Subject: Robot vacuum cleaner for next season

We supply small household appliances to two discount chains, which reopen our prices every autumn. They want a cheap, round robot vacuum cleaner with two side brushes, for hard floors only. We expect to build 100,000 a year. To keep the listing, it has to leave our works for 28 euros or less, battery included and charger excluded.

It must pass under sofas, so please stay within 80 mm in height and 320 mm across, bristles not counted, and within 1.5 kg. It should drive at 0.2 m/s or more, cross floor strips 3 mm high, and sweep at least 20 mm beyond its body on each side. The bin takes 0.2 litres or more, up to 50 g of dust. Owners empty it, and change the brushes and the battery, without tools.

The rating label has to read 14.4 V and 17 W, like the rest of our range, and a charge must last 0.7 hours. It charges overnight from our stock adapter, which gives 19 V and 0.6 A through a 5.5 x 2.1 mm barrel plug.

It will meet chair legs, hair, sand, white tiles and dark oak, often in full daylight. It must notice furniture at a push of 4 N or less, and it must not drive down the stairs. EN 60335-2-2 applies.

We mould plastics and assemble small appliances. We have no two-colour moulding machines, and the line works by hand, with screwdrivers and small presses.

**Design reasoning**

**What the floor asks**

I size the drive for the limits: 1.5 kg plus 50 g of dust, or 15.2 N.

- Strip: a 60 mm wheel meets a 3 mm edge 13.1 mm ahead of its axle (√(30² − 27²)). The wheels carry about 13.5 N, so each needs 6.8 N x 13.1 mm = 89 mN m.
- Furniture: 4 N at most before the robot notices.
- Set down nose first, the front caster takes the whole 15 N.

**A fan, a bin and a battery under 80 mm**

The height decides the layout. The fan lies flat in the floor, and its motor stands up inside a chimney through the middle of the bin.

| Choice | Alternative | Why it loses |
|---|---|---|
| Motor inside the bin's chimney | Bin on top of the motor | Motor to 58 mm, then floor, 14.5 mm of dirt, filter space and lids: about 85 mm |
| | Fan tower behind the bin | Bin shortened by 48 mm: 130 x 58 x 24 mm = 0.18 l |
| Plain suction mouth | Driven brush roller | Another motor and gearbox, for carpets that nobody asks for |
| Worm and one spur pair | Three spur pairs | More gears and pins; the worm also holds the wheel |
| Twelve NiMH cells | Four lithium cells | Longer run, but they need a protection board |

The bin keeps (130 x 106 − π x 26²) x 24 mm, less the inlet: about 0.27 l. The battery lies behind it and the main board lies in front, over the caster.

Air rises through a soft nozzle and a flap into the bin. It passes up through the filter, down the chimney past the motor, and out through the battery bay. The motor therefore sits in filtered air.

**Sweeping and suction**

Each brush sweeps a radius of about 79 mm about an axis 88.5 mm from the middle. It reaches about 168 mm outward, and to about 9 mm from the centreline inward, where the 66 mm nozzle takes over. The nozzle ends 6 mm above the floor, or about 5 mm once the wheel springs settle.

The brushes need 25:1. One spur pair with a 12-tooth, module 0.5 pinion would need a wheel 150 mm across, so I use two 5:1 pairs. At 80% efficiency, a 2 mN m motor gives 40 mN m at 170 rpm. Both drives are alike, and crossed poles in one plug make them turn against each other.

The 64 mm impeller runs at 12,000 rpm, a tip speed of 40 m/s. The pressure ceiling is 1.2 x 40² = 1.9 kPa; real suction will be lower.

**Driving and climbing**

The worm gives 28:1 and the spur pair 3.5:1, 98:1 in all. The 7,000 rpm motor turns the wheel at 71 rpm, or 0.22 m/s. At 40% efficiency its 1.1 mN m becomes 43 mN m, and its 5.5 mN m stall torque 0.21 N m, against the 89 needed on the strip. At that efficiency each wheel drive loses about 0.5 W (0.6 x 1.1 mN m x 733 rad/s), which I accept.

Two sintered bushes carry each 4 mm axle. The outer one sees 6.8 x 35.9 / 18.2 = 13 N, or 1.1 MPa. Each gear housing swings on a pin, with 4 mm of travel at the wheel. With the wheel fully down, the spring still presses it with 3.9 N.

Housing, gears and plate are the same left and right, because the axle can leave either side. That saves a set of moulds.

**Feeling furniture and stairs**

The bumper slides back 3 mm against two springs, 0.8 N each as fitted and 0.32 N/mm. Light gates trip after about 1.7 mm, at 2.7 N together. The springs absorb only about 8 mJ of a 39 mJ hit (½ x 1.55 kg x 0.224²), so solid buffers in the pan end the stroke.

Three infrared sensors watch for edges. Stopping over 0.3 s takes 34 mm. The side sensors look 55 mm ahead of the wheels' contact, and the front one 43 mm ahead of the trailing caster roller. The emitters are pulsed, so that daylight can be subtracted, and a small shutter adjusts each sensor to pale or dark floors.

**Supply and wiring**

The fan takes 0.69 A x 14.4 V = 9.9 W. The other four motors take about 1.2 W each at rated torque, and the electronics 1.4 W: about 16 W, before the motors' no-load losses. The pack holds 14.4 V x 1.0 Ah = 14.4 Wh. Charging at 0.24 A takes about five hours.

The leads of battery, sockets, fan and wheels run forward in guides under the bin well to keyed plugs on the main board. The wheel leads have slack for the swing. Every motor's current is measured, and one that stalls for 0.5 s is cut off.

**Materials and processes**

At this volume nearly everything is moulded, with about 1° of draft on walls and 0.5° on ribs.

| Pieces | Material | Process and what it asks |
|---|---|---|
| Pan, shell, lid, bumper, covers, plates, frames, housings, wheels, grille, shutters | ABS | Injection moulded; walls mostly 1.5 to 2 mm |
| Bin; bin lid and button | SAN; PC | Injection moulded, clear |
| Caster fork, brush hubs and spindles, brush and axle gears, motor pinions | Acetal | Injection moulded, the hubs then drilled for their bristles; they slide, snap or mesh |
| Worm wheels, idlers, roller, impeller and shroud | PA6 | Injection moulded |
| Tyres, nozzle | TPE | Moulded alone and stretched on, as there is no two-colour machine |
| Worms | Brass | Turned in one set-up |
| Axles, caster stem, knurled pins | Cold-heading steel | Cold-formed from wire |
| Springs | Spring steel | Coiled |
| Seals and pads; flap; filter; label | Foam; EPDM; fleece; PET | Die cut |
| Boards | FR4 | Etched and soldered |

Motors, pack, bushes, dowel pins, screws, switches and connectors are bought. The underside also carries a strip of four small blocks at the rear rim and two round-bottomed pockets beside the caster.

**Assembly and service**

The base pan takes the caster and sensors, then a wheel module and a brush drive on each side, then the fan. The fan cover, mouth frame, bumper, socket panel and main board follow. The top shell, with bin and lid, goes on with six screws from below. Battery and brushes come last, so the owner can reach them: the battery cover slides off, the pack unplugs outside its bay, and the brushes pull off their snaps. Besides gluing and soldering, two jobs need more than screwdrivers and small presses: the impeller's shroud is welded by ultrasound, and the brushes are tufted by machine. Whether you have these machines or buy the parts in is still to be asked.

**Check against the brief**

| Target | Verdict |
|---|---|
| 80 mm high, 320 mm across | Met: 70 mm, and 289 mm over the bumper |
| 1.5 kg | Met: about 1.3 kg |
| 0.2 m/s | Met at rated load: 0.22 m/s |
| 3 mm strip | Torque and clearance suffice; tyre grip to be tested. At 1.3 kg the climbing torque, 11.4 N x 13.1 mm = 149 mN m, exceeds the caster's 1.3 N x 104 mm = 135 mN m, so the nose may lift: weight must move forward |
| Sweep 20 mm beyond the body | Met: about 23 mm |
| 0.2 l, 50 g | Met: 0.27 l |
| No tools for bin, brushes, battery | Met: the bin lifts out, about 25 N frees a brush and 20 N the battery cover |
| 14.4 V, 17 W | 14.4 V met; about 16 W worked out, to be tested |
| 0.7 h | Not shown: AA cells of 1,000 mAh nominally give 14.4 V x 1.0 Ah / 17 W = 0.85 h, but less at 1.2 A and with age; their maker's curve must show 0.83 Ah. Cells of 800 mAh cost a little less, but would miss it by about a minute: 14.4 V x 0.8 Ah / 17 W = 0.68 h |
| Overnight charge from the stock adapter | About 5 h; to be tested, as twelve nearly full cells take up to 18 V of the adapter's 19 V; the drop in charger and diode has to be worked out, or the charger must step up |
| Furniture at 4 N | 2.7 N plus friction from straight ahead; missed on slanting and side hits: at 45°, 2.7 / cos 45° = 3.8 N before the friction of the guides. The bumper must also give sideways and trip at 4 N or less from there; its guides, springs, gates and ends, which stand only about 1 mm off the pan, have to be worked out for that within the present width, as the brushes have only 3 mm of reach to spare |
| Stairs, floor colours, daylight | To be tested; the front sensor leaves 9 mm, or 40 ms, to react, but right after reversing it is only 21 mm ahead of the roller, so the robot must start slowly |
| Hair, sand | Not shown; winding on brushes and axles and wear of the bushes to be tested |
| EN 60335-2-2 | To be tested |
| 28 euros | Not costed, which must be done before release; served by shared left and right pieces, brushed motors without encoders, the NiMH pack and the missing brush roller |

Weak spots:

- The caster carries only about 1.3 N, as the battery lies behind the wheels, so starts and reversals are ramped to keep the nose down.
- Without encoders, distances are only estimated from time and motor current.
- No sensor looks backward, so the robot may reverse only over floor it has just crossed. This stays open: the reverse has to be limited for the worst error in distance, or a rear sensor added.
- A push square from the side doesn't move the bumper; that is a miss until the bumper is changed.

The model that follows has neither the new bumper nor the weight moved forward yet, and its release waits for both and for the costing. Still to be tested, besides what the table names, are the bumper's force from the front, at a slant and from the side, and the pack's run at 17 W, its charge, and whether the nose stays down.

design.py (build123d, millimetres) builds the pieces and their assembly, and ends with product, the parts list, where each made piece names the folder of its shop programs. Its other words: bodies: what moves as one, the first standing still; joins: how the copies of a body hold; joints: a tree, each at 0 in the pose drawn; stops: copies that meet at the end of a range; couples: gears, screws, belts and cables; rolls: how it runs on the floor; springs: their two ends; cables: drawn only; order: each copy with the way it comes from, and how far; show: about six seconds of the product at work; along: threaded on before the wire is fixed; limbs: a latch, tab or flap that bends as part of its piece; yearly: how many are made in a year; spec: the ratings, loads, sizes and flows of such a product; drives: what moves each axis; tools: tool points with their payload. Part 1 of 3:

FILE: design.py
"""Round robot vacuum cleaner with two side brushes, on its wheels, front toward -y."""

import math

from build123d import *


SIDES = (-1, 1)
DRAFT, RIB_DRAFT, PIN_DRAFT = 1, 0.5, 0.7
PLAY = 0.2  # round a moulding that is set into another

# Thread-forming screws: shank, pilot hole, clearance hole, boss
BIG_SCREW, BIG_PILOT, BIG_CLEAR, BIG_BOSS = 2.9, 2.3, 3.2, 6
SMALL_SCREW, SMALL_PILOT, SMALL_CLEAR, SMALL_BOSS = 2.2, 1.75, 2.4, 5
SCREW_L = 9.5

# The knurled pin of the lid's hinges and of the roller
PIN_D, PIN_L, PIN_KNURL, PIN_HOLE = 3, 16, 2.5, 2.96

# Body
BODY_R, BELLY_R, BELLY, TOP = 142.5, 139, 16, 70
PAN_WALL, SKIN, RIB = 2, 1.8, 1.6
FLOOR, CEILING = BELLY + PAN_WALL, TOP - SKIN
SEAM, BROW, CROWN_R = 46, 60.5, 10  # joint of pan and shell, the shell's edge over the bumper, its rounding
NOSE_R, NOSE_BELLY_R, NOSE_Y, SHOULDER_Y = 135, 132.6, 4.5, 3  # the narrower front half
CASE_SCREWS = [(s * x, y) for x, y in ((66.7, 90), (107.7, -9.4), (78, -92)) for s in SIDES]
CASE_WELL = 7.6
POCKET_X, POCKET_Y, POCKET_L, POCKET_R, POCKET_DEPTH = 46.2, -88.4, 26.6, 8.3, 6.3
BLOCK_ANGLE, BLOCK_PITCH, BLOCK_COUNT, BLOCK_R, BLOCK_TIP_R, BLOCK_PEG, BLOCK_PEG_R = 127, 3.9, 4, 132.2, 135.4, 2.4, 136

# Bumper
BUMPER_R, BUMPER_LIP_R, BUMPER_Y, BUMPER_LOW, BUMPER_TOP = 145, 139.7, 5.5, 13, 60
BUMPER_END_Y, BUMPER_TIP, BUMPER_TRAVEL = -9, (135.8, -1), 3
ARM_X, ARM_W, ARM_END_Y, ARM_Z, ARM_T = 46, 20, -108, 26, 2  # the arms that carry springs and flags
GUIDE_Y, GUIDE_D, TAB_Y, TAB_W = -114.6, 6, -18, 8
GUIDE_TOP, GUIDE_WASHER_D, GUIDE_WASHER_T = ARM_Z + ARM_T + 0.3, 9, 0.8  # a screw and an ISO 7093 washer on each guide pin hold the arms down
BUFFER_Y, SLOT_SPARE = ARM_END_Y + BUMPER_TRAVEL, 0.6  # a hit ends on the buffers behind the arms, before the slots' ends reach the pins
BUMPER_SPRING_X, BUMPER_SPRING_Z, BUMPER_SPRING_D, BUMPER_SPRING_WIRE, BUMPER_SPRING_L = 40, 31, 6, 0.5, 16
FLAG_X, FLAG_TOP, GATE_Y = 52, 38.5, -103.8

# Caster
CASTER_Y, CASTER_WELL_R, CASTER_ROOF, CASTER_TRAIL = -85.5, 23, 26.5, 11
TURRET_R, TURRET_Z, CHEEK_X, CHEEK_T = 12.8, 23, 5.4, 3
ROLLER_R, ROLLER_W = 11, 10
STEM_D, STEM_Z, STEM_L, STEM_HEAD, STEM_HEAD_T, SOCKET_TOP = 4, 20, 19.5, 6, 1.4, 37
CLIP_GROOVE, CLIP_T = 3.2, 0.6  # DIN 6799 - 3.2

# Suction mouth
MOUTH_Y, MOUTH_L, MOUTH_W, MOUTH_Z, LIP_Y, LIP_L, LIP_Z = -43.5, 121, 20.5, 12.5, -32, 114, 10.5
THROAT_Y, THROAT_L, THROAT_W = -42.7, 71, 13.4
RAMP_Y, RAMP_X, RAMP_KNEE = -93.6, 38, (52, -67)
HOOK_X, HOOK_Y, HOOK_W, HOOK_Z, HOOK_CATCH = 46, -58.2, 6, 27.5, 1.2
NOZZLE_L, NOZZLE_W, NOZZLE_WALL, NOZZLE_Z = 66, 12.5, 1.2, 6
NOZZLE_FLANGE_L, NOZZLE_FLANGE_T, NOZZLE_STRETCH = 86, 1.6, 0.35
STUD_X, STUD_D, STUD_BARB = 38, 3.4, 0.7  # two barbed studs button the nozzle's flange to the bin's floor

# Fan cover and label
KEY_Y, KEY_R, KEY_WAIST_Y, KEY_NECK, KEY_END_Y, KEY_Z = 15, 45.7, 43, 33.8, 76.4, 13
KEY_SCREWS = [(s * 27.2, 56) for s in SIDES]
KEY_SEAT, KEY_DISH_R, KEY_DISH = 15.6, 20.2, 1
LABEL_W, LABEL_L, LABEL_Y, LABEL_T = 30.6, 64.4, 37, 0.1

# Fan
FAN_Y, FAN_ROOF, FAN_TOP, FAN_EYE_R, FAN_MOTOR_Z = 12, 26.2, 28, 19, 33
FAN_SCREWS = [(-42, -10), (38, -10), (31, 42)]
DUCT_X, DUCT_FLARE_X, DUCT_END_Y = 19, 29, 78
IMPELLER_R, IMPELLER_Z, IMPELLER_T, BLADE_TOP, BLADES = 32, 16, 1.2, 23.5, 7
TOWER_R, TOWER_TOP, TOWER_FLANGE_R, TOWER_FLANGE_Z, TOWER_SEAT = 24, 61, 29.3, 29.6, 31.1
FAN_NOTCH_W, FAN_NOTCH_H = 2.5, 1.2  # the motor's two cores fill it
FAN_MOTOR_D, FAN_MOTOR_L, FAN_MOTOR_HOLES, FAN_SHAFT_L = 33, 22.6, 17, 14
MOTOR_SHAFT, MOTOR_KNURL, MOTOR_BOSS, MOTOR_THREAD, MOTOR_TAGS = 2, 0.02, 6.2, 2.5, 2.5

# Battery bay
BAY_X, BAY_Y, BAY_WALL_X, BAY_WALL_Y, BAY_EDGE_Z, BAY_BEVEL = 61.3, 78, 63, 73, 21, 0.8
SLOT_Y, SLOT_END_Y, SLOT_W, SLOT_PITCH, SIDE_SLOT_X = 90, 122.6, 2.6, 7.1, 46.5
BAR_Y, BAR_PITCH, BAR_TOP = 100.2, 11, 20.5
SKID_X, SKID_Y, SKID_L, SKID_W = 28.4, 103, 27.4, 8.8
GRIP_X, GRIP_Y, GRIP_L, GRIP_PITCH = 41.1, 83.5, 16.2, 2.8
ARROW_X, ARROW_Y, ARROW_TIP_Y = 14, 81, 88.4
TONGUE_X, TONGUE_W, TONGUE_L, LEDGE_Y, LEAD_IN = 40, 9, 3.1, 119.6, 1
DETENT_X, DETENT_CATCH, DETENT_T, DETENT_TOP = 57.4, 0.8, 2, 24  # two spring fingers of the pan hold the cover shut with about 20 N
CELL_D, PACK_L, PACK_Y = 14.5, 102, 104  # twelve AA cells, two long, three wide, two high
PACK_W, PACK_H, PAD_L, PAD_W, PAD_T, PAD_SQUEEZE = 3 * CELL_D, 2 * CELL_D, 80, 26, 4, 1.2
PACK_RIB_X, LEAD_NOTCH_X, LEAD_NOTCH_Z = 30, -56, 27
SHELF_Y, SHELF_W, SHELF_Z = 133, 17, 41  # the battery's socket hangs behind the pack, its mouth toward the hatch
COUPLER_L, COUPLER_W, COUPLER_H, COUPLER_GRIP, COUPLER_Z = 9.5, 6, 13, 7, 34  # socket and plug meet at this height

# Wheel modules
MODULE_X, AXLE_Y, WHEEL_R = 88, 29.5, 30
TYRE_X, TYRE_W, TYRE_RIBS, TREAD, RIM_R = 107.3, 15, 34, 1, 26.5
ARCH_X, ARCH_W, ARCH_Y, ARCH_L, ARCH_Z = 113.8, 19.6, 30, 66.8, 31.5
PLATE_W, PLATE_FRONT, PLATE_REAR, PLATE_TAB, PLATE_SCREW_Y = 32.2, -0.6, 85.4, 13, -3.6
PLATE_WINDOW, PLATE_PAD, PLATE_RIB_X = 29.6, 1.2, (10, 15.3)
CASE_R, CASE_HALF, CASE_ROOM = 20, 9.1, 7.6  # the gear housing: bulge, half width, half width inside
GEAR_END = CASE_ROOM - PLAY
AXLE_D, AXLE_END, AXLE_GRIP, AXLE_TIP_D, BUSH_D, BUSH_L, BUSH_END = 4, 28.3, 7.5, 3.4, 8, 3, 13  # from the housing's seam
KEEL_X, KEEL_ENDS, KEEL_H = 11, (23.6, 67.4), 4.5  # ribs inside the wheel plate
PIVOT_Y, PIVOT_Z, PIVOT_D, PIVOT_L, SWING = 72, 19.4, 3, 28, 5.5  # 4 mm of travel at the wheel
HOOD_Y, HOOD_END_Y, HOOD_Z = 6, 22, 58.35
WHEEL_SPRING_Z, WHEEL_SPRING_Y, WHEEL_SPRING_L, WHEEL_SPRING_D, WHEEL_SPRING_WIRE = 63.2, 16, 52, 5.5, 0.7
CASE_LUGS = [(-13.5, 19.5), (22.5, -10), (37, 20.2)]  # from the axle, rearward and upward
LUG_R, LUG_SEAT = 3.6, 4

# Gearing
PRESSURE_ANGLE, SHIFT, BACKLASH = 20, 0.3, 0.16
PINION_TEETH, AXLE_TEETH, AXLE_MODULE, MESH_ANGLE = 12, 42, 0.8, 48
FINE_MODULE, WORM_WHEEL_TEETH, WORM_PITCH_R, WORM_L, WORM_PLAY = 0.5, 28, 3, 10, 0.06
WORM_LEAD, WORM_R, WORM_ROOT_R, WORM_BORE = math.pi * FINE_MODULE, WORM_PITCH_R + FINE_MODULE, WORM_PITCH_R - 1.25 * FINE_MODULE, 2
WORM_GAP = WORM_LEAD / 2 + WORM_PLAY  # width of its groove at the pitch line
GEAR_PIN, GEAR_PIN_L, GEAR_PIN_Z, GEAR_PIN_BOSS = 2, 20, -9.5, 5
PIN_SEATS = {-1: (GEAR_PIN - 0.03, 4.6, -GEAR_PIN_Z), 1: (GEAR_PIN + 0.03, CASE_ROOM, GEAR_PIN_Z + GEAR_PIN_L + PLAY)}  # bore, mouth, floor: pressed into the housing, a slip fit in its cover
MESH = AXLE_MODULE * (PINION_TEETH + AXLE_TEETH) / 2
LAY_U, LAY_V = MESH * math.cos(math.radians(MESH_ANGLE)), MESH * math.sin(math.radians(MESH_ANGLE))
WORM_V = LAY_V - FINE_MODULE * WORM_WHEEL_TEETH / 2 - WORM_PITCH_R
DRIVE_U, DRIVE_D, DRIVE_FLATS, DRIVE_L, DRIVE_SHAFT_L = 24, 20.1, 15.1, 25, 13  # the 130-size wheel motor
BRUSH_TEETH, GEAR_Z, GEAR_W, IDLER_PIN_L = 60, 28.2, 4, 14
BRUSH_MESH = FINE_MODULE * (PINION_TEETH + BRUSH_TEETH) / 2

# Side brushes
BRUSH_X, BRUSH_Y, RECESS_R, RECESS_ROOF, BRUSH_TURN = 88.5, -65, 23, 24, {-1: 0, 1: 28}
HUB_R, HUB_Z, HUB_TOP, WINDOW_R, WINDOWS = 17.7, 10, 22.5, 10.1, 4
TUFTS, TUFT_D, TUFT_Z, TUFT_SLOPE, TUFT_DEPTH, SWEEP_R, BRISTLE = 8, 2.2, 13.4, 16, 4.4, 80, 0.3
SKIRT_RIB_Y, SKIRT_RIB_W, SKIRT_RIB_Z = 2.9, 1.3, 11.8  # a low rib on the skirt, on each side of each tuft
TUFT_BOSS_R, TUFT_BOSS_W, TUFT_BOSS_TOP = 11.7, 4, 17  # each tuft's hole ends blind in a boss behind the rim
SPINDLE_D, SPINDLE_SQUARE, JOURNAL_D, DRIVE_SQUARE, DISC_R, DISC_Z, DISC_T = 6, 4.6, 4.5, 5.6, 11.8, 19.2, 1.6
CHAMBER_R, CHAMBER_END_Y, CHAMBER_TOP = 16.2, 44, 39  # the gear chamber, from the brush's axis
SPINDLE_TOP, WASHER_T = CHAMBER_TOP + SKIN + 0.4, 0.5  # a self-locking screw and a washer there take a pull on the brush, and run clear otherwise
CHAMBER_SCREWS = [(0, -21), (-10, 51.5), (10, 51.5)]
BRUSH_MOTOR_D, BRUSH_MOTOR_L, BRUSH_MOTOR_HOLES, BRUSH_SHAFT_L = 32, 19.5, 22, 9.5

# Drop sensors: middle of the slot and its direction
SENSORS = [(2.4, -117.6, 0), (-119.4, -31, -77.4), (119.4, -31, -102.6)]
SENSOR_L, SENSOR_W, SHUTTER_TRAVEL, SHUTTER_T = 34, 8.2, 2.5, 1.2
SENSOR_STEP_X, SENSOR_STEP_L, SENSOR_STEP_W = 3, 19, 10.2  # the slot's edges step back along its middle
SHUTTER_PAD_T, SHUTTER_PAD_SEAT = 3, FLOOR + SHUTTER_T + 2  # a foam pad keeps the shutter where it is set
SENSOR_SCREW, SENSOR_Z, SENSOR_EYES, SENSOR_LEAD_X, SENSOR_BOARD_T = 22.5, 26, (-7.8, -2.8), 10, 1.2

# Bin and filter
BIN_W, BIN_L, BIN_Y, BIN_R, BIN_WALL = 136.4, 112, 1, 12, 1.5
BIN_Z, BIN_LEDGE, BIN_TOP, BIN_STEP, RISER_TOP, SNOUT_Z = 33.7, 59.5, 65.5, 1.5, 45, 19
WELL_Z, CHIMNEY_R, FRAME_T, MESH_T, GASKET_T, FLAP_T = BIN_Z - SKIN, 24.8, 1.6, 0.3, 3, 0.4
SEAL_T, SEAL_SQUEEZE, GASKET_SQUEEZE = 4, 1.4, 1.1
CHIMNEY_TOP = BIN_LEDGE - SEAL_T + SEAL_SQUEEZE
LATCH_W, LATCH_Z, LATCH_END, LATCH_RIBS = 12, 53.8, 50.4, (-4.5, 0, 4.5)  # 1.2 thick and 11.7 long to the barb: 1% strain as it lets go
GRIP_TAB, FINGER, GROOVE_W, GROOVE_Z = 3.4, 16.5, 40, 49.8  # room for a fingertip beside each tab of the bin's lid
KEY_RING_R, KEY_RING_H = 30.6, 7  # the filter's collar goes round the chimney; the wrong way round it stands on it, and the lid won't shut

# Lid, button, socket panel and main board
LID_X, LID_FRONT_Y, LID_CORNER_Y, LID_Z, LID_SEAT, LID_OPEN = 73, -77, -66, 67.4, 67.1, 160
HINGE_Y, HINGE_Z, EAR_W, PIN_SEAT, TROUGH_Z = 84.5, 66, 6, 5, 61.4
SADDLE_D, SADDLE_X, PIN_END = PIN_D + 0.25, LID_X + 6, LID_X - PIN_SEAT + PIN_L
LID_REST_Y = HINGE_Y + (TOP - HINGE_Z) * math.tan(math.radians(LID_OPEN / 2))  # the open lid lies on this edge, well behind its pins
MAGNET_D, MAGNET_T, MAGNET_GAP, MAGNETS = 6, 3, 0.8, [(s * 26, -69.5) for s in SIDES]
MAGNET_Z = LID_Z - MAGNET_T
BUTTON_Y, BUTTON_D, BUTTON_TRAVEL, BUTTON_GAP = -99, 22, 0.25, 0.6
SWITCH_H, PLUNGER_D, PLUNGER_GRIP = 7, 3.5, 2.8  # tact switch 6 x 6 x 7; the button is its key cap
PANEL_ANGLE, PANEL_R, PANEL_W, PANEL_Z, PANEL_SWITCH, PANEL_JACK = 130, 138.6, 36, 27, -8, 9.5
BOARD_W, BOARD_L, BOARD_Y, BOARD_Z, BOARD_T = 120, 48, -86, 43, 1.6
BOARD_SCREWS = [(s * 22, y) for y in (-66, -104.5) for s in SIDES]
PLUG_X, PLUG_Y = 55.6, -66
JST_PH, JST_XH = (2, 4.5, 8), (2.5, 5.75, 9.8)  # pitch, depth, height with the plug
CORE, LOOM_X, LOOM_W, LOOM_Z, LOOM_GUIDES = 1.1, 60.5, 13, 28.5, (-25, 24)  # the leads' way under the bin well


# Sketches and features that the mouldings share

def disc(d, x=0, y=0):
    with BuildSketch() as sketch:
        with Locations((x, y)):
            Circle(d / 2)
    return sketch.sketch


def rect(w, h, x=0, y=0, r=0, turn=0):
    with BuildSketch() as sketch:
        with Locations((x, y)):
            RectangleRounded(w, h, r, rotation=turn) if r else Rectangle(w, h, rotation=turn)
    return sketch.sketch


def span(x0, x1, y0, y1, r=0):
    return rect(abs(x1 - x0), abs(y1 - y0), (x0 + x1) / 2, (y0 + y1) / 2, r)


def oval(length, w, x=0, y=0, turn=0):
    with BuildSketch() as sketch:
        with Locations((x, y)):
            SlotOverall(length, w, rotation=turn)
    return sketch.sketch


def outline(*corners):
    """A closed outline through corners (x, y), or (x, y, radius) where they are rounded."""
    with BuildSketch() as sketch:
        with BuildLine():
            Polyline([c[:2] for c in corners], close=True)
        make_face()
        for x, y, r in (c for c in corners if len(c) == 3):
            fillet(sketch.vertices().sort_by_distance((x, y, 0))[0], r)
    return sketch.sketch


def merged(*sketches, less=(), within=None):
    with BuildSketch() as sketch:
        add(list(sketches))
        if less:
            add(list(less), mode=Mode.SUBTRACT)
        if within:
            add(within, mode=Mode.INTERSECT)
    return sketch.sketch


def grown(sketch, by):
    with BuildSketch() as larger:
        add(sketch)
        offset(amount=by, kind=Kind.INTERSECTION)
    return larger.sketch


def polar(r, angle):
    return r * math.cos(math.radians(angle)), r * math.sin(math.radians(angle))


def lean(height, draft=DRAFT):
    return height * math.tan(math.radians(draft))


def drafted(sketches, z0, z1, draft=DRAFT, mode=Mode.ADD):
    """Extrudes one sketch or a list from z0 to z1, up or down, narrowing by the draft."""
    faces = [face for sketch in (sketches if isinstance(sketches, list) else [sketches]) for face in sketch.faces()]
    solids = [extrude(face if face.normal_at().Z > 0 else -face, abs(z1 - z0), taper=draft, mode=Mode.PRIVATE).solid() for face in faces]
    add([(s if (s.center().Z > 0) == (z1 > z0) else s.mirror(Plane.XY)).moved(Pos(0, 0, z0)) for s in solids], mode=mode)


def cored(sketches, z0, z1, draft=DRAFT):
    """A pocket or hole that opens at z0."""
    drafted(sketches, z0, z1, draft, Mode.SUBTRACT)


def walled(outer, inner, z0, z1, draft=RIB_DRAFT):
    """A wall between two outlines, rooted at z0, that thins from both faces toward z1."""
    with BuildPart() as wall:
        drafted(outer, z0, z1, draft)
        cored([grown(s, lean(abs(z1 - z0), draft)) for s in (inner if isinstance(inner, list) else [inner])], z1, z0, draft)
    add(wall.part)


def turned(profile, places=((0, 0),), mode=Mode.ADD):
    """Revolves corners (r, z) about an upright axis at each place."""
    with BuildPart() as feature:
        revolve(Plane.XZ * outline(*profile), Axis.Z)
    add([feature.part.moved(Pos(x, y, 0)) for x, y in places], mode=mode)


def across(sketch, x0, x1, mode=Mode.ADD):
    """Extrudes a side view (y, z) from x0 to x1."""
    extrude(Plane.YZ.offset(x0) * sketch, x1 - x0, dir=(1, 0, 0), mode=mode)


def pilots(places, d, top, bottom, draft=0):
    """Cored holes with a lead-in; a drafted one has its size 4 mm in."""
    way, r = math.copysign(0.35, top - bottom), d / 2 + lean(4, draft)
    turned([(0, top), (r + 0.35, top), (r, top - way), (r - lean(abs(top - bottom), draft), bottom), (0, bottom)], places, Mode.SUBTRACT)


def teeth(module, count, shift=0):
    """Involute teeth, the first one on +x."""
    alpha, pitch_r = math.radians(PRESSURE_ANGLE), module * count / 2
    base_r, tip_r, root_r = pitch_r * math.cos(alpha), pitch_r + module * (0.95 + shift), pitch_r - module * (1.25 - shift)
    at_pitch = (math.pi / 2 + 2 * shift * math.tan(alpha) - BACKLASH) / count + math.tan(alpha) - alpha

    def flank(k, r, side):
        roll = math.acos(min(base_r / r, 1))
        return polar(r, 360 * k / count + side * math.degrees(at_pitch - math.tan(roll) + roll))

    foot_r = base_r if base_r - root_r > 0.4 * module else root_r
    with BuildSketch() as sketch:
        with BuildLine():
            for k in range(count):
                for side in SIDES:
                    ThreePointArc(*(flank(k, r, side) for r in (foot_r, (foot_r + tip_r) / 2, tip_r)))
                    if foot_r > root_r:
                        Line(flank(k, root_r, side), flank(k, foot_r, side))
                Line(flank(k, tip_r, -1), flank(k, tip_r, 1))
                Line(flank(k, root_r, 1), flank(k + 1, root_r, -1))
        make_face()
    return sketch.sketch


BRUSHES = [(s * BRUSH_X, BRUSH_Y) for s in SIDES]
SENSOR_PLACES = [Pos(x, y) * Rot(Z=turn) for x, y, turn in SENSORS]
SENSOR_SCREWS = [tuple((place * Pos(s * SENSOR_SCREW, 0)).position)[:2] for place in SENSOR_PLACES for s in SIDES]
COVER_SCREWS = [(x + u, y + v) for x, y in BRUSHES for u, v in CHAMBER_SCREWS]
STUDS = [(s * STUD_X, THROAT_Y) for s in SIDES]
GUIDES = [(s * ARM_X, GUIDE_Y) for s in SIDES]
SHELF_FRONT, SHELF_BACK = SHELF_Y - COUPLER_W / 2 - 3, BODY_R - 2.8
PANEL_FRAME = Rot(Z=PANEL_ANGLE)
PAN_PROFILE = [(0, BELLY), (BELLY_R, BELLY), (BODY_R - 0.5, BELLY + 4.5, 4), (BODY_R, SEAM), (0, SEAM)]
PAN_ROOM = [(0, FLOOR), (BELLY_R - 1.1, FLOOR), (BODY_R - 2.4, BELLY + 5.2, 2), (BODY_R - 1.7, SEAM), (0, SEAM)]
SHELL_PROFILE = [(0, SEAM), (BODY_R, SEAM), (BODY_R - lean(TOP - SEAM), TOP, CROWN_R), (0, TOP)]
SHELL_ROOM = [(0, SEAM), (BODY_R - 1.7, SEAM), (BODY_R - SKIN - lean(TOP - SEAM), CEILING, CROWN_R - SKIN), (0, CEILING)]


def volute(end_y):
    """The fan's spiral chamber and its outlet toward the battery bay."""
    spiral = [(x, y + FAN_Y) for x, y in (polar(r, a) for r, a in ((35, 57), (36.2, -10), (37.5, -90), (39.5, -165), (42, -222)))]
    with BuildSketch() as sketch:
        with BuildLine():
            ThreePointArc(*spiral[:3])
            ThreePointArc(*spiral[2:])
            Polyline(spiral[4], (-DUCT_X, 50), (-DUCT_X, 62), (-DUCT_FLARE_X, 68), (-DUCT_FLARE_X, end_y), (DUCT_FLARE_X, end_y), (DUCT_FLARE_X, 68), (DUCT_X, 62), (DUCT_X, 45), spiral[0])
        make_face()
    return sketch.sketch


def chamber(x=0, y=0, more=0):
    """The outline of a brush's gear chamber."""
    r = CHAMBER_R + more
    return merged(disc(2 * r, x, y), outline((x - r, y), (x + r, y), (x + r, y + CHAMBER_END_Y + more, 6 + more), (x - r, y + CHAMBER_END_Y + more, 6 + more)))


def plate_outline(x=0, more=0):
    tab = PLATE_TAB + 2 * more
    return merged(span(x - PLATE_W / 2 - more, x + PLATE_W / 2 + more, PLATE_FRONT - more, PLATE_REAR + more, 1 + more), disc(tab, x, PLATE_SCREW_Y), span(x - tab / 2, x + tab / 2, PLATE_SCREW_Y, 2))


def bay_outline(more=0):
    return outline((-BAY_X - more, BAY_Y - more, 6 + more), (BAY_X + more, BAY_Y - more, 6 + more), (BAY_X + more, BODY_R + 5), (-BAY_X - more, BODY_R + 5))


def lid_outline(more=0, end_y=HINGE_Y):
    with BuildSketch() as sketch:
        with BuildLine():
            ThreePointArc((-LID_X - more, LID_CORNER_Y - more), (0, LID_FRONT_Y - more), (LID_X + more, LID_CORNER_Y - more))
            Polyline((LID_X + more, LID_CORNER_Y - more), (LID_X + more, end_y), (-LID_X - more, end_y), (-LID_X - more, LID_CORNER_Y - more))
        make_face()
        fillet(sketch.vertices().group_by(Axis.Y)[0], 9 + more)
    return sketch.sketch


def bin_outline(more=0):
    return rect(BIN_W + 2 * more, BIN_L + 2 * more, 0, BIN_Y, BIN_R + more)


def throat(less=0):
    """The nozzle's outline, or one inside it."""
    return oval(NOZZLE_L - 2 * less, NOZZLE_W - 2 * less, 0, THROAT_Y)


def nozzle_flange(more=0):
    return oval(NOZZLE_FLANGE_L + 2 * more, NOZZLE_W + 2 * more, 0, THROAT_Y)


def finger_grooves(more=0):
    return [span(RIB - GROOVE_W / 2 - more, GROOVE_W / 2 - RIB + more, BIN_Y + s * (BIN_L / 2 - 10), BIN_Y + s * (BIN_L / 2 + GRIP_TAB + FINGER + more), 4.4 + more) for s in SIDES]


# Body

def capsule(r):
    """The round-bottomed pockets beside the caster."""
    with BuildPart() as pocket:
        revolve(merged(oval(POCKET_L + 2 * r, 2 * r, turn=90), within=span(0, r + 1, -40, 40)), Axis.Y)
    return [pocket.part.moved(Pos(s * POCKET_X, POCKET_Y, BELLY + POCKET_DEPTH - POCKET_R) * Rot(Y=90)) for s in SIDES]


def wheel_arch(side, more):
    with BuildPart() as arch:
        drafted(rect(ARCH_W + 2 * more, ARCH_L + 2 * more, side * ARCH_X, ARCH_Y), BELLY, TOP, RIB_DRAFT)
        r = ARCH_L / 2 + more
        across(merged(disc(2 * r, ARCH_Y, ARCH_Z), span(ARCH_Y - r - 1, ARCH_Y + r + 1, BELLY - 1, ARCH_Z + 1)), -BODY_R, BODY_R, Mode.INTERSECT)
    return arch.part


def caster_dish(more):
    return [(0, BELLY), (CASTER_WELL_R + more, BELLY), (CASTER_WELL_R - 2 + more, CASTER_ROOF + more, 8 + more), (0, CASTER_ROOF + more)]


def pan_body(profile, nose, shoulder_y, shoulder_draft, swell_r, swell_z):
    """The full rear half and the narrower front half of the pan, or of the room in it; it swells a little round each brush."""
    with BuildPart() as body:
        turned(profile)
        drafted(span(-150, 150, shoulder_y, 150), SEAM, BELLY, shoulder_draft, Mode.INTERSECT)
        turned(nose, [(0, NOSE_Y)])
        drafted([disc(2 * swell_r, *p) for p in BRUSHES], SEAM, swell_z, RIB_DRAFT)
    return body.part


def pan_envelope():
    return pan_body(PAN_PROFILE, [(0, BELLY), (NOSE_BELLY_R, BELLY), (NOSE_R - 0.4, BELLY + 3), (NOSE_R, SEAM), (0, SEAM)], SHOULDER_Y, RIB_DRAFT, RECESS_R + RIB, BELLY)


def pan_room():
    return pan_body(PAN_ROOM, [(0, FLOOR), (NOSE_BELLY_R - 0.8, FLOOR), (NOSE_R - 2.2, BELLY + 3.4), (NOSE_R - 1.7, SEAM), (0, SEAM)], SHOULDER_Y + RIB, DRAFT, RECESS_R, RECESS_ROOF + PAN_WALL)


def make_base_pan():
    modules = [s * MODULE_X for s in SIDES]
    plate_screws = [(x, PLATE_SCREW_Y) for x in modules]
    idlers = [(x, y + BRUSH_MESH) for x, y in BRUSHES]
    deck = FLOOR + 1.6
    envelope, room = pan_envelope(), pan_room()
    with BuildPart() as inside:  # what runs out against the wall
        add(capsule(POCKET_R + PAN_WALL))
        turned([(0, BELLY + 1), (RECESS_R + SKIN, BELLY + 1), (RECESS_R + SKIN - 0.6, RECESS_ROOF + PAN_WALL), (0, RECESS_ROOF + PAN_WALL)], BRUSHES)
        walled(span(-BAY_WALL_X - RIB, BAY_WALL_X + RIB, BAY_WALL_Y, 150, 4), span(-BAY_WALL_X, BAY_WALL_X, BAY_WALL_Y + RIB, 148, 2.4), BELLY + 1, SEAM - 1)
        cored(span(-DUCT_FLARE_X - 2.4, DUCT_FLARE_X + 2.4, BAY_Y - 7, BAY_Y), SEAM, FLOOR - 1)  # for the fan's duct
        cored(rect(6, 8, LEAD_NOTCH_X, BAY_WALL_Y), SEAM, LEAD_NOTCH_Z, RIB_DRAFT)  # for the battery's lead
        drafted(span(-SHELF_W / 2, SHELF_W / 2, SHELF_FRONT, 150), BELLY + 1, SHELF_Z + SKIN, RIB_DRAFT)  # shelf for its socket
        cored(span(-SHELF_W, SHELF_W, SHELF_FRONT - 2, SHELF_BACK), BELLY, SHELF_Z, RIB_DRAFT)
        cored(rect(COUPLER_L + 0.2, COUPLER_W + 0.2, 0, SHELF_Y), SHELF_Z + SKIN, SHELF_Z, 0)
        drafted([PANEL_FRAME * rect(9, RIB, PANEL_R - RIB - 4.55, s * (PANEL_W / 2 + 1.2)) for s in SIDES], BELLY + 1, SEAM - 4, RIB_DRAFT)  # behind the socket panel
        add(envelope, mode=Mode.INTERSECT)
    with BuildPart() as pan:
        add(envelope)
        add(room, mode=Mode.SUBTRACT)
        add(inside.part)
        # Wheel arches, and the decks, hoods and saddles of the wheel modules
        with BuildPart(mode=Mode.PRIVATE) as arches:
            add([wheel_arch(s, RIB) for s in SIDES])
            split(bisect_by=Plane.XY.offset(BELLY + 1))
            drafted(disc(2 * BODY_R - 2.6), BELLY, TOP, RIB_DRAFT, Mode.INTERSECT)
        add(arches.part)
        drafted([plate_outline(x, RIB + PLAY) for x in modules], FLOOR, deck)
        drafted([span(x - 11.7, x + 11.7, HOOD_Y - SKIN, HOOD_END_Y, 1.5) for x in modules], FLOOR, HOOD_Z + RIB, RIB_DRAFT)
        drafted([rect(PIVOT_L + 3.4, 6.6, x, PIVOT_Y) for x in modules], FLOOR, PIVOT_Z + 3.3)
        for x in modules:  # the peg that the spring is hooked on; the shell closes it
            turned([(0, HOOD_Z), (1.6, HOOD_Z), (1.5, CEILING - 0.4, 0.3), (0, CEILING - 0.4)], [(x, WHEEL_SPRING_Y - 1.55)])
        # Gear chambers of the brushes
        walled([chamber(x, y, RIB) for x, y in BRUSHES], [chamber(x, y) for x, y in BRUSHES], FLOOR, CHAMBER_TOP)
        drafted([disc(10, *p) for p in BRUSHES] + [disc(5, *p) for p in idlers], RECESS_ROOF, GEAR_Z - PLAY)
        # Caster well and socket
        turned(caster_dish(SKIN), [(0, CASTER_Y)])
        drafted(disc(8.4, 0, CASTER_Y), CASTER_ROOF, SOCKET_TOP)
        # Screw bosses
        drafted([disc(CASE_WELL + 3.2, *p) for p in CASE_SCREWS], FLOOR, SEAM)
        drafted([disc(SMALL_BOSS + 0.2, *p) for p in COVER_SCREWS], FLOOR, CHAMBER_TOP, RIB_DRAFT)
        drafted([rect(3, 2.4, x, y - CHAMBER_R - RIB - 0.5) for x, y in BRUSHES], RECESS_ROOF + 1, CHAMBER_TOP - 0.5, RIB_DRAFT)
        drafted([disc(SMALL_BOSS, *p) for p in SENSOR_SCREWS], FLOOR, SENSOR_Z, RIB_DRAFT)
        drafted([disc(SMALL_BOSS, *p) for p in FAN_SCREWS], FLOOR, FAN_ROOF, RIB_DRAFT)
        drafted([disc(BIG_BOSS, *p) for p in BOARD_SCREWS], FLOOR, BOARD_Z, RIB_DRAFT)
        drafted([disc(BIG_BOSS + 0.4, *p) for p in KEY_SCREWS + plate_screws], FLOOR, FLOOR + 10, RIB_DRAFT)
        drafted([disc(11.6, *p) for p in KEY_SCREWS], FLOOR, FLOOR + 1)
        # Guide pins, spring seats and buffers of the bumper, catches of the mouth frame
        drafted([disc(GUIDE_D + 0.15, *p) for p in GUIDES], FLOOR, GUIDE_TOP, RIB_DRAFT)
        seat_y, seat_r, buffer_y = ARM_END_Y + BUMPER_SPRING_L, BUMPER_SPRING_D / 2 + 0.3, BUFFER_Y - lean(ARM_Z - FLOOR, RIB_DRAFT)
        with BuildPart(mode=Mode.PRIVATE) as seats:
            drafted([span(s * BUMPER_SPRING_X - seat_r - 1.4, s * BUMPER_SPRING_X + seat_r + 1.4, buffer_y, seat_y + SKIN) for s in SIDES], FLOOR, BUMPER_SPRING_Z + 4, RIB_DRAFT)
            cored([span(s * BUMPER_SPRING_X - seat_r, s * BUMPER_SPRING_X + seat_r, buffer_y - 2, seat_y + 0.07) for s in SIDES], BUMPER_SPRING_Z + 4, FLOOR, RIB_DRAFT)
            drafted([rect(2 * seat_r + 1, RIB, s * BUMPER_SPRING_X, seat_y - 4) for s in SIDES], FLOOR, BUMPER_SPRING_Z - seat_r + PLAY, RIB_DRAFT)
            x0, x1 = BUMPER_SPRING_X + seat_r + 0.7, FLAG_X - 1.8
            drafted([merged(span(s * x0, s * x1, buffer_y, buffer_y + RIB), span(s * (x1 - 1.4), s * x1, buffer_y, buffer_y + 9)) for s in SIDES], FLOOR, GUIDE_TOP, RIB_DRAFT)
        add(seats.part)
        drafted([rect(HOOK_W + 1, RIB, s * HOOK_X, HOOK_Y - RIB / 2) for s in SIDES], FLOOR, HOOK_Z, RIB_DRAFT)
        # Guides of the leads, which the bin well closes
        drafted([rect(LOOM_W + 4.4, RIB, s * LOOM_X, y) for s in SIDES for y in LOOM_GUIDES], FLOOR, WELL_Z - 0.5, RIB_DRAFT)
        cored([rect(LOOM_W, 3, s * LOOM_X, y) for s in SIDES for y in LOOM_GUIDES], WELL_Z, LOOM_Z - 0.8)
        # Openings and recesses of the underside
        add(capsule(POCKET_R) + [wheel_arch(s, 0) for s in SIDES], mode=Mode.SUBTRACT)
        turned(caster_dish(0), [(0, CASTER_Y)], Mode.SUBTRACT)
        turned([(0, BELLY), (RECESS_R, BELLY), (RECESS_R - 0.6, RECESS_ROOF, 1.8), (4.9, RECESS_ROOF), (4.8, DISC_Z + DISC_T + PLAY), (0, DISC_Z + DISC_T + PLAY)], BRUSHES, Mode.SUBTRACT)
        cored([plate_outline(x, PLAY) for x in modules], BELLY, BELLY + SKIN)
        cored([span(x - CASE_HALF - 0.9, x + CASE_HALF + 0.9, HOOD_Y, PLATE_REAR - 2) for x in modules], BELLY, HOOD_Z, RIB_DRAFT)
        cored([span(x - KEEL_X - 1, x + KEEL_X + 1, KEEL_ENDS[0] - 0.8, KEEL_ENDS[1] + 0.4) for x in modules], BELLY, deck, 0)
        cored([span(s * (MODULE_X - BUSH_END - 1), s * ARCH_X, AXLE_Y - 6.4, AXLE_Y + 7.6) for s in SIDES], BELLY, WHEEL_R + 10, DRAFT)
        for x in modules:
            across(merged(disc(PIVOT_D + 0.1, PIVOT_Y, PIVOT_Z), rect(PIVOT_D + 0.1, 2.4, PIVOT_Y, PIVOT_Z - 1.2)), x - PIVOT_L / 2 - PLAY, x + PIVOT_L / 2 + PLAY, Mode.SUBTRACT)
        cored([span(x - 6.4, x + 6.4, PLATE_REAR - 3, PLATE_REAR + 4) for x in modules], deck, FLOOR)  # the plate's tongue lies here
        cored([span(x - 6.4, x + 6.4, PLATE_REAR - 3, PLATE_REAR + PLAY) for x in modules], BELLY, FLOOR, 0)
        cored([volute(BAY_Y - 6), rect(THROAT_L + 3.2, THROAT_W + 3.2, 0, THROAT_Y, 3)], BELLY, FLOOR, 0)
        cored([place * rect(SENSOR_L, SENSOR_W, r=1) for place in SENSOR_PLACES] + [rect(HOOK_W + 1, 2.6, s * HOOK_X, HOOK_Y + 1.3) for s in SIDES], BELLY, FLOOR, 0)
        cored([place * rect(SENSOR_STEP_L, SENSOR_STEP_W, SENSOR_STEP_X) for place in SENSOR_PLACES], BELLY, BELLY + 0.9, 0)
        cored([disc(9.2, *p) for p in KEY_SCREWS], BELLY, BELLY + 1.2)
        cored([oval(24, 9.4, s * (BRUSH_X - 2.6), BRUSH_Y - 24.6, s * 14) for s in SIDES], BELLY, BELLY + 1, 10)  # ears of the brush recesses
        cored([disc(CASE_WELL, *p) for p in CASE_SCREWS], BELLY, SEAM - PAN_WALL)
        with BuildPart(mode=Mode.PRIVATE) as bay:
            drafted(bay_outline(PLAY), BELLY, FLOOR, 0)
            drafted(span(-BAY_X - PLAY, BAY_X + PLAY, LEDGE_Y + 3, 150), FLOOR, BAY_EDGE_Z + PLAY, 0)
        add(bay.part, mode=Mode.SUBTRACT)
        cored(bay_outline(PLAY + BAY_BEVEL), BELLY, BELLY + BAY_BEVEL + 0.1, 45)
        # Ledges for the battery cover's hooks, and the spring fingers that catch it and back it against the skids' push
        ledge = outline((LEDGE_Y - 3, FLOOR), (LEDGE_Y + 2.2, FLOOR), (LEDGE_Y + 2.2, FLOOR + SKIN - LEAD_IN), (LEDGE_Y + 2.2 - LEAD_IN, FLOOR + SKIN), (LEDGE_Y - 3, FLOOR + SKIN))
        tip_x, tip_y, face_x = DETENT_X - DETENT_CATCH, BAR_Y + DETENT_CATCH + 0.05, DETENT_X + 2 * PLAY
        ramp = face_x - tip_x
        finger = [(face_x, LEDGE_Y - 2), (face_x, tip_y + ramp), (tip_x, tip_y), (face_x, tip_y - ramp), (face_x + DETENT_T, tip_y - ramp), (face_x + DETENT_T, LEDGE_Y - 2)]
        for s in SIDES:
            across(ledge, s * (PACK_L / 2 + 1), s * (BAY_WALL_X + 0.5))
            drafted(outline(*[(s * x, y) for x, y in finger]), FLOOR, DETENT_TOP, RIB_DRAFT)
        drafted([span(s * (PACK_L / 2 + 1), s * (BAY_WALL_X + 0.5), LEDGE_Y - 3, LEDGE_Y - 3 + RIB) for s in SIDES], FLOOR + SKIN, FLOOR + 7)
        # Notches for the bumper's arms and the socket panel
        cored([span(s * (ARM_X + 4), s * (ARM_X + ARM_W / 2 + 0.8), -140, GUIDE_Y + 4) for s in SIDES], SEAM, ARM_Z - 0.05)
        cored([span(s * (ARM_X - ARM_W / 2 - 0.8), s * (ARM_X + ARM_W / 2 + 0.8), -140, GUIDE_Y - GUIDE_D / 2 - 0.3) for s in SIDES] + [span(s * 129.5, s * 140, TAB_Y - TAB_W / 2 - 1, TAB_Y + TAB_W / 2 + BUMPER_TRAVEL + 1) for s in SIDES], SEAM, ARM_Z - 0.05)
        cored(PANEL_FRAME * span(PANEL_R, 150, -PANEL_W / 2 - 0.4, PANEL_W / 2 + 0.4), SEAM, PANEL_Z, RIB_DRAFT)
        # Screw holes, and greased bores for the acetal spindles (170 rpm, 3 N) and the caster's stem
        pilots(BRUSHES, SPINDLE_D + 0.1, DISC_Z + DISC_T + PLAY, GEAR_Z, PIN_DRAFT)
        pilots(idlers, GEAR_PIN - 0.03, GEAR_Z - PLAY, RECESS_ROOF + 1)
        pilots([(0, CASTER_Y)], STEM_D + 0.35, CASTER_ROOF, SOCKET_TOP, PIN_DRAFT)
        pilots(CASE_SCREWS, BIG_CLEAR, SEAM, SEAM - PAN_WALL)
        pilots(COVER_SCREWS, SMALL_PILOT, CHAMBER_TOP, RECESS_ROOF + PAN_WALL, PIN_DRAFT)
        pilots(SENSOR_SCREWS, SMALL_PILOT, SENSOR_Z, FLOOR - 0.4, PIN_DRAFT)
        pilots(FAN_SCREWS, SMALL_PILOT, FAN_ROOF, FLOOR - 0.4, PIN_DRAFT)
        pilots(BOARD_SCREWS, BIG_PILOT, BOARD_Z, FLOOR + 1.5, PIN_DRAFT)
        pilots(GUIDES, BIG_PILOT, GUIDE_TOP, FLOOR, PIN_DRAFT)
        pilots(KEY_SCREWS, BIG_PILOT, BELLY + 1.2, FLOOR + 8.8, PIN_DRAFT)
        pilots(plate_screws, BIG_PILOT, BELLY + SKIN, FLOOR + 8.8, PIN_DRAFT)
        cored([disc(BLOCK_PEG, *polar(BLOCK_PEG_R, BLOCK_ANGLE + s * BLOCK_PITCH / 2)) for s in SIDES], BELLY, FLOOR, 0)
    return pan.part


def make_rim_blocks():
    """Straight along its inner edge, so that it narrows toward one end."""
    first, last = (BLOCK_ANGLE + s * BLOCK_COUNT * BLOCK_PITCH / 2 for s in SIDES)
    foot = merged(disc(2 * BELLY_R), within=outline(polar(BLOCK_R, first), polar(160, first), polar(160, last), polar(BLOCK_TIP_R, last)))
    with BuildPart() as strip:
        drafted(foot, BELLY, BELLY - 1, 0)
        for k in range(BLOCK_COUNT):
            drafted(merged(foot, within=outline((0, 0), polar(160, first + k * BLOCK_PITCH + 0.22), polar(160, first + (k + 1) * BLOCK_PITCH - 0.22))), BELLY - 1, BELLY - 2.2, 10)
        drafted([disc(BLOCK_PEG - 0.1, *polar(BLOCK_PEG_R, BLOCK_ANGLE + s * BLOCK_PITCH / 2)) for s in SIDES], BELLY, FLOOR, 0)
    return strip.part


def shell_body(profile):
    """Two like halves, the front one set back behind the bumper."""
    with BuildPart() as body:
        turned(profile)
        split(bisect_by=Plane.XZ.offset(-BUMPER_Y / 2), keep=Keep.BOTTOM)
        mirror(about=Plane.XZ.offset(-BUMPER_Y / 2))
    return body.part


def hinge_trough(wall):
    """It slopes up to the edge that the open lid lies on."""
    x, foot_y, rest_y, low, high = LID_X + 0.4 + wall, HINGE_Y + 2, LID_REST_Y + 0.1 + wall / 4, TROUGH_Z - wall, TOP - wall
    with BuildPart() as trough:
        drafted(span(-x, x, HINGE_Y - 5.4 - wall, rest_y + 1), high, low)
        across(outline((foot_y, low), (rest_y, high), (rest_y + 2, high), (rest_y + 2, low)), -BODY_R, BODY_R, Mode.SUBTRACT)
    return trough.part


def make_top_shell():
    magnet_top, pack_top = MAGNET_Z - MAGNET_GAP, BAR_TOP + PACK_H + PAD_T - PAD_SQUEEZE
    with BuildPart() as shell:
        add(shell_body(SHELL_PROFILE))
        add(shell_body(SHELL_ROOM), mode=Mode.SUBTRACT)
        cored(span(-150, 150, -150, SHOULDER_Y + 0.4), SEAM, BROW)  # the bumper takes the place of the wall
        # Seat of the lid, bin well, finger grooves and hinge trough
        drafted(lid_outline(0.4 + SKIN), CEILING, LID_SEAT - SKIN)
        drafted(bin_outline(0.7 + RIB), CEILING, WELL_Z)
        drafted(finger_grooves(RIB), CEILING, GROOVE_Z - RIB)
        add(hinge_trough(SKIN))
        drafted([span(s * (LID_X + 1), s * (PIN_END + 0.5), HINGE_Y - 3.8, HINGE_Y + 3.8) for s in SIDES], CEILING, HINGE_Z - 3.2)
        drafted([disc(13.4, *p) for p in MAGNETS], CEILING, magnet_top - RIB)
        drafted([disc(MAGNET_D + 3.2, *p) for p in MAGNETS], CEILING, magnet_top - MAGNET_T - 1.2)
        drafted(oval(30, 14, 0, LID_FRONT_Y - 1), CEILING, LID_SEAT - 1.6 - SKIN)
        # Screw posts, button guide and the ribs that hold the battery
        drafted([disc(BIG_BOSS + 0.3, *p) for p in CASE_SCREWS], CEILING, SEAM, RIB_DRAFT)
        walled(disc(BUTTON_D + 7.4, 0, BUTTON_Y), disc(BUTTON_D + 4.6, 0, BUTTON_Y), CEILING, CEILING - 8)
        drafted([rect(RIB, PACK_W + 8.6, s * PACK_RIB_X, PACK_Y) for s in SIDES] + [rect(PACK_L + 8.6, RIB, 0, PACK_Y)], CEILING, pack_top, RIB_DRAFT)
        drafted([rect(RIB, 3.2, s * PACK_RIB_X, PACK_Y + t * (PACK_W / 2 + 1.7)) for s in SIDES for t in SIDES] + [rect(4.2, RIB, s * (PACK_L / 2 + 2.2), PACK_Y) for s in SIDES], CEILING, BAR_TOP + 18, RIB_DRAFT)
        with BuildPart(mode=Mode.PRIVATE) as tabs:  # they centre the shell in the pan
            drafted([Rot(Z=a) * span(BODY_R - 6, BODY_R - 1.75, -RIB / 2, RIB / 2) for a in (40, 70, 110, 143)], CEILING, SEAM - 3, RIB_DRAFT)
            drafted([Rot(Z=a) * span(BODY_R - 5, BODY_R - 1, -RIB / 2, RIB / 2) for a in (40, 70, 110, 143)], CEILING, SEAM, RIB_DRAFT)
            turned([(0, BELLY), (BODY_R - 1, BELLY), (BODY_R - 1, TOP - 1, CROWN_R), (0, TOP - 1)], mode=Mode.INTERSECT)
        add(tabs.part)
        cored(lid_outline(0.4), TOP, LID_SEAT)
        cored(bin_outline(0.7), LID_SEAT, WELL_Z + SKIN)
        cored(finger_grooves(), LID_SEAT, GROOVE_Z)
        add(hinge_trough(0), mode=Mode.SUBTRACT)
        cored(oval(30 - 2 * RIB, 14 - 2 * RIB, 0, LID_FRONT_Y - 1), TOP, LID_SEAT - 1.6, 10)
        cored([disc(10.2, *p) for p in MAGNETS], LID_SEAT, magnet_top)
        cored([disc(MAGNET_D + 0.15, *p) for p in MAGNETS], magnet_top, magnet_top - MAGNET_T, 0)
        cored([disc(2 * TOWER_FLANGE_R + 2, 0, FAN_Y), nozzle_flange(1)], WELL_Z + SKIN, WELL_Z, 0)
        cored(disc(BUTTON_D + 0.8, 0, BUTTON_Y), TOP, CEILING, 0)
        for s in SIDES:  # each hinge pin lies under one saddle and on another
            bore = disc(SADDLE_D, HINGE_Y, HINGE_Z)
            across(merged(bore, rect(SADDLE_D, 8, HINGE_Y, HINGE_Z - 4)), s * LID_X, s * SADDLE_X, Mode.SUBTRACT)
            across(merged(bore, rect(SADDLE_D, 4, HINGE_Y, HINGE_Z + 2)), s * SADDLE_X, s * (PIN_END + 1), Mode.SUBTRACT)
        pilots(CASE_SCREWS[:2], BIG_PILOT, SEAM, TROUGH_Z - 0.5, PIN_DRAFT)  # under the trough
        pilots(CASE_SCREWS[2:], BIG_PILOT, SEAM, CEILING, PIN_DRAFT)
    return shell.part


def make_lid():
    knuckle = disc(2 * (TOP - HINGE_Z), HINGE_Y, HINGE_Z)
    with BuildPart() as lid:
        drafted(lid_outline(), LID_Z, TOP, 0)
        across(merged(knuckle, within=span(HINGE_Y, HINGE_Y + 5, LID_Z, TOP)), -LID_X, LID_X)
        for s in SIDES:
            across(merged(knuckle, span(HINGE_Y - TOP + HINGE_Z, HINGE_Y, HINGE_Z, TOP)), s * (LID_X - EAR_W), s * LID_X)
            across(disc(PIN_HOLE, HINGE_Y, HINGE_Z), s * (LID_X - PIN_SEAT), s * LID_X, Mode.SUBTRACT)
        drafted([disc(9.2, *p) for p in MAGNETS], LID_Z, MAGNET_Z)
        cored([disc(MAGNET_D + 0.15, *p) for p in MAGNETS], MAGNET_Z, LID_Z, 0)
        drafted([rect(1.5, 90, s * 40, BIN_Y) for s in SIDES], LID_Z, BIN_TOP + BIN_WALL + 0.1, 0)  # they keep the bin down on its seal
        drafted([disc(3, s * (LID_X - 2.2), LID_CORNER_Y + 10) for s in SIDES], LID_Z, LID_SEAT, 0)  # it rests on these
    return lid.part


def make_button():
    """Pressed onto the start switch's plunger, so that it stays with the board when the shell is off."""
    r, flange, seat = BUTTON_D / 2, CEILING - BUTTON_GAP, BOARD_Z + BOARD_T + SWITCH_H
    with BuildPart() as button:
        turned([(0, CEILING), (r - 1.6, CEILING), (r - 1.5, flange - 1.4), (r + 0.6, flange - 1.4), (r + 0.7, CEILING - 7), (r + 1.9, CEILING - 7), (r + 1.8, flange - 0.8), (r + 1, flange), (r, flange), (r - 0.05, TOP, 0.6), (0, TOP)])
        drafted(disc(6), CEILING, seat - PLUNGER_GRIP, RIB_DRAFT)
        pilots([(0, 0)], PLUNGER_D - 0.025, seat - PLUNGER_GRIP, seat)
        cored(disc(PLUNGER_D - 0.7), seat, CEILING, RIB_DRAFT)
    return button.part


def make_socket_panel():
    """Lies flat, its outer face up."""
    high = SEAM - PANEL_Z - 0.1
    with BuildPart() as panel:
        drafted(rect(PANEL_W + 4.4, high), -RIB, 0, 0)
        sill = merged(disc(2 * BODY_R - 0.8, 0, -PANEL_R), within=span(-PANEL_W / 2, PANEL_W / 2, 0, 5))
        extrude(Plane.XZ.offset(-high / 2) * sill, high, dir=(0, -1, 0))
        drafted(rect(PANEL_W + 4.4, high), -RIB, 5, mode=Mode.INTERSECT)
        cored(rect(PANEL_W - 2.4, high - 2.6, r=1.5), 4, 0)
        cored([rect(13.7, 8.5, PANEL_SWITCH), disc(8.1, PANEL_JACK)], 0, -RIB, 0)  # rocker switch 15 x 10.5; barrel socket M8
    return panel.part

def make_bumper():
    lip_top = BUMPER_LOW + 2
    with BuildPart() as bumper:
        turned([(BUMPER_LIP_R, BUMPER_LOW), (BUMPER_R - 1.6, BUMPER_LOW), (BUMPER_R + 0.2, lip_top), (BUMPER_R - 0.25, BUMPER_TOP), (BUMPER_R - 1.65, BUMPER_TOP), (BUMPER_R - 2.05, lip_top),
                (BUMPER_LIP_R + 1.4, lip_top), (BUMPER_LIP_R + 1.2, ARM_Z + ARM_T), (BUMPER_LIP_R - 0.15, ARM_Z + ARM_T)], [(0, BUMPER_Y)])
        drafted(span(-150, 150, -150, BUMPER_END_Y), BUMPER_LOW, BUMPER_TOP, RIB_DRAFT, Mode.INTERSECT)
        corner = math.sqrt(BUMPER_R ** 2 - (BUMPER_Y - BUMPER_END_Y) ** 2)
        for s in SIDES:  # the ends turn in toward the pan
            x, y = BUMPER_TIP
            drafted(outline((s * (corner + 0.3), BUMPER_END_Y), (s * x, y), (s * x, y - 3), (s * (corner - 2.6), BUMPER_END_Y - 0.4), (s * (corner - 2), BUMPER_END_Y - 2), (s * corner, BUMPER_END_Y - 2)), BUMPER_LOW, BUMPER_TOP, RIB_DRAFT)
        # Arms with their slots, spring pegs and flags, and the tabs that carry the ends
        arms = [span(s * (ARM_X - ARM_W / 2), s * (ARM_X + ARM_W / 2), -140, ARM_END_Y) for s in SIDES]
        tabs = [span(s * 130.5, s * 140, TAB_Y - TAB_W / 2, TAB_Y + TAB_W / 2) for s in SIDES]
        drafted(merged(*arms, *tabs, within=disc(2 * BUMPER_LIP_R + 1, 0, BUMPER_Y)), ARM_Z, ARM_Z + ARM_T, 0)
        cored([oval(GUIDE_D + BUMPER_TRAVEL + SLOT_SPARE + 0.1, GUIDE_D + 0.5, x, y - (BUMPER_TRAVEL + SLOT_SPARE) / 2, 90) for x, y in GUIDES], ARM_Z, ARM_Z + ARM_T, 0)
        drafted([rect(8, 2, s * BUMPER_SPRING_X, ARM_END_Y - 1) for s in SIDES], ARM_Z + ARM_T, BUMPER_SPRING_Z + 3.5, RIB_DRAFT)
        for s in SIDES:
            with Locations(Location((s * BUMPER_SPRING_X, ARM_END_Y - 0.5, BUMPER_SPRING_Z), (-90, 0, 0))):
                Cone(2.1, 1.6, 6.5, align=(Align.CENTER, Align.CENTER, Align.MIN))
        drafted([span(s * FLAG_X - 0.8, s * FLAG_X + 0.8, ARM_END_Y - 3, GATE_Y - 1.6) for s in SIDES], ARM_Z, FLAG_TOP, RIB_DRAFT)
    return bumper.part


# Covers of the underside

def make_fan_cover():
    keyhole = merged(disc(2 * KEY_R, 0, KEY_Y), outline((-KEY_R, KEY_Y), (KEY_R, KEY_Y), (KEY_R - 0.7, KEY_WAIST_Y, 5), (KEY_NECK, KEY_WAIST_Y), (KEY_NECK, KEY_END_Y, 2.4), (-KEY_NECK, KEY_END_Y, 2.4), (-KEY_NECK, KEY_WAIST_Y), (0.7 - KEY_R, KEY_WAIST_Y, 5)))
    with BuildPart() as cover:
        drafted(keyhole, BELLY, BELLY - 1, 0)
        drafted(keyhole, BELLY - 1, KEY_Z, 44)
        drafted(span(-10, 10, LIP_Y - 1.6, KEY_Y - KEY_R + 3), BELLY, BELLY - 1.2, 0)  # tucked under the mouth frame
        walled(grown(volute(BAY_Y - 6), -PLAY), grown(volute(BAY_Y - 6), -PLAY - 1.1), BELLY, FLOOR - PLAY, 0)  # spigot
        cored(grown(volute(BAY_Y - 6), -PLAY - 1.1), BELLY, KEY_Z + KEY_DISH + 1.3, 0)
        drafted([disc(8.8, *p) for p in KEY_SCREWS], BELLY, BELLY + 1.2)
        cored(merged(disc(2 * KEY_DISH_R, 0, FAN_Y - 0.5), rect(LABEL_W + 1.6, LABEL_L + 2, 0, LABEL_Y + 0.6, 1)), KEY_Z, KEY_Z + KEY_DISH, 0)
        turned([(0, KEY_Z), (4.2, KEY_Z), (4.1, KEY_Z + 0.6), (3, KEY_Z + 0.6), (2.95, KEY_SEAT), (BIG_CLEAR / 2, KEY_SEAT), (BIG_CLEAR / 2, FLOOR), (0, FLOOR)], KEY_SCREWS, Mode.SUBTRACT)
        cored([oval(4.4, 0.9, x, y - 6.2, 90) for x, y in KEY_SCREWS], KEY_Z, KEY_Z + 0.3, 0)
    return cover.part


def label_outline():
    return rect(LABEL_W, LABEL_L, r=2.5)


def make_label():
    with BuildPart() as label:
        extrude(label_outline(), LABEL_T)
    return label.part


def cover_room():
    with BuildPart() as room:
        turned([(0, BELLY + SKIN), (BELLY_R - 1.1, BELLY + SKIN), *PAN_ROOM[2:]])
    return room.part


def make_battery_cover():
    middle = [(k - 2.5) * SLOT_PITCH for k in range(6)]
    outer = [s * (SIDE_SLOT_X + k * SLOT_PITCH) for s in SIDES for k in (-1, 0, 1)]
    hook_x = SIDE_SLOT_X + SLOT_PITCH
    with BuildPart() as cover:
        turned(PAN_PROFILE)
        add(cover_room(), mode=Mode.SUBTRACT)
        drafted(bay_outline(), BELLY, BAY_EDGE_Z, RIB_DRAFT, Mode.INTERSECT)
        cored([oval(SLOT_END_Y - SLOT_Y, SLOT_W, x, (SLOT_Y + SLOT_END_Y) / 2, 90) for x in outer], BELLY, BELLY + SKIN, 0)
        cored([oval(60, SLOT_W, x, SLOT_Y + 30, 90) for x in middle], BELLY, BAY_EDGE_Z - 1.4)
        # Bars behind the slots carry the battery
        bars = [rect(2 * hook_x + 5, 2, 0, BAR_Y + k * BAR_PITCH) for k in (0, 1)] + [rect(44, 2, 0, BAR_Y + k * BAR_PITCH) for k in (2, 3)]
        drafted(bars, BELLY + 1.2, BAR_TOP)
        drafted([oval(SKID_L, SKID_W, s * SKID_X, SKID_Y, 90) for s in SIDES], BELLY, BELLY - 2, 28)
        drafted([oval(GRIP_L, 1.1, s * GRIP_X, GRIP_Y + k * GRIP_PITCH) for s in SIDES for k in (-1, 0, 1)], BELLY, BELLY - 1.3, 0)
        arrow = outline((-ARROW_X, ARROW_Y, 0.8), (ARROW_X, ARROW_Y, 0.8), (ARROW_X, ARROW_Y + 2, 0.8), (0, ARROW_TIP_Y, 2), (-ARROW_X, ARROW_Y + 2, 0.8))
        drafted(grown(arrow, 1.1), BELLY + SKIN, BELLY + SKIN + 0.8, 0)
        cored(arrow, BELLY, BELLY + 1.3, 0)
        # Tongues in front and hooks at the rear, whose lead-ins draw the cover up against the pack; pointed posts for the pan's spring fingers
        tip_y, low, top = BAY_Y - TONGUE_L, FLOOR + PLAY, FLOOR + SKIN + 2
        tongue = outline((BAY_Y + 2.5, BELLY + 1), (BAY_Y + 2.5, low + SKIN), (tip_y, low + SKIN), (tip_y, low + LEAD_IN + PLAY), (tip_y + LEAD_IN + PLAY, low), (BAY_Y + 0.05, low), (BAY_Y + 0.05, BELLY + 1))
        hook = outline((SLOT_END_Y + 1, low + SKIN), (SLOT_END_Y + 1, top), (LEDGE_Y - 1, top), (LEDGE_Y - 1, low + SKIN + LEAD_IN), (LEDGE_Y - 1 + LEAD_IN, low + SKIN))
        post = [(hook_x, BAR_Y - 0.9), (DETENT_X - 0.9, BAR_Y - 0.9), (DETENT_X, BAR_Y), (DETENT_X - 0.9, BAR_Y + 0.9), (hook_x, BAR_Y + 0.9)]
        drafted([span(s * hook_x - 1.1, s * hook_x + 1.1, SLOT_END_Y - 0.6, SLOT_END_Y + 2) for s in SIDES], BELLY + 1, top, RIB_DRAFT)
        for s in SIDES:
            across(tongue, s * TONGUE_X - TONGUE_W / 2, s * TONGUE_X + TONGUE_W / 2)
            across(hook, s * hook_x - 0.9, s * hook_x + 0.9)
            drafted(outline(*[(s * x, y) for x, y in post]), BELLY + SKIN, DETENT_TOP, RIB_DRAFT)
    return cover.part


def mouth_outline(less):
    """A long oval whose sides bow out a little."""
    x, r, bow = (MOUTH_L - MOUTH_W) / 2 + 1.5, MOUTH_W / 2 - 1.5 - less, MOUTH_W / 2 - less
    with BuildSketch() as sketch:
        with BuildLine():
            for s in SIDES:
                ThreePointArc((-x, MOUTH_Y + s * r), (0, MOUTH_Y + s * bow), (x, MOUTH_Y + s * r))
                ThreePointArc((s * x, MOUTH_Y - r), (s * (x + r), MOUTH_Y), (s * x, MOUTH_Y + r))
        make_face()
    return sketch.sketch
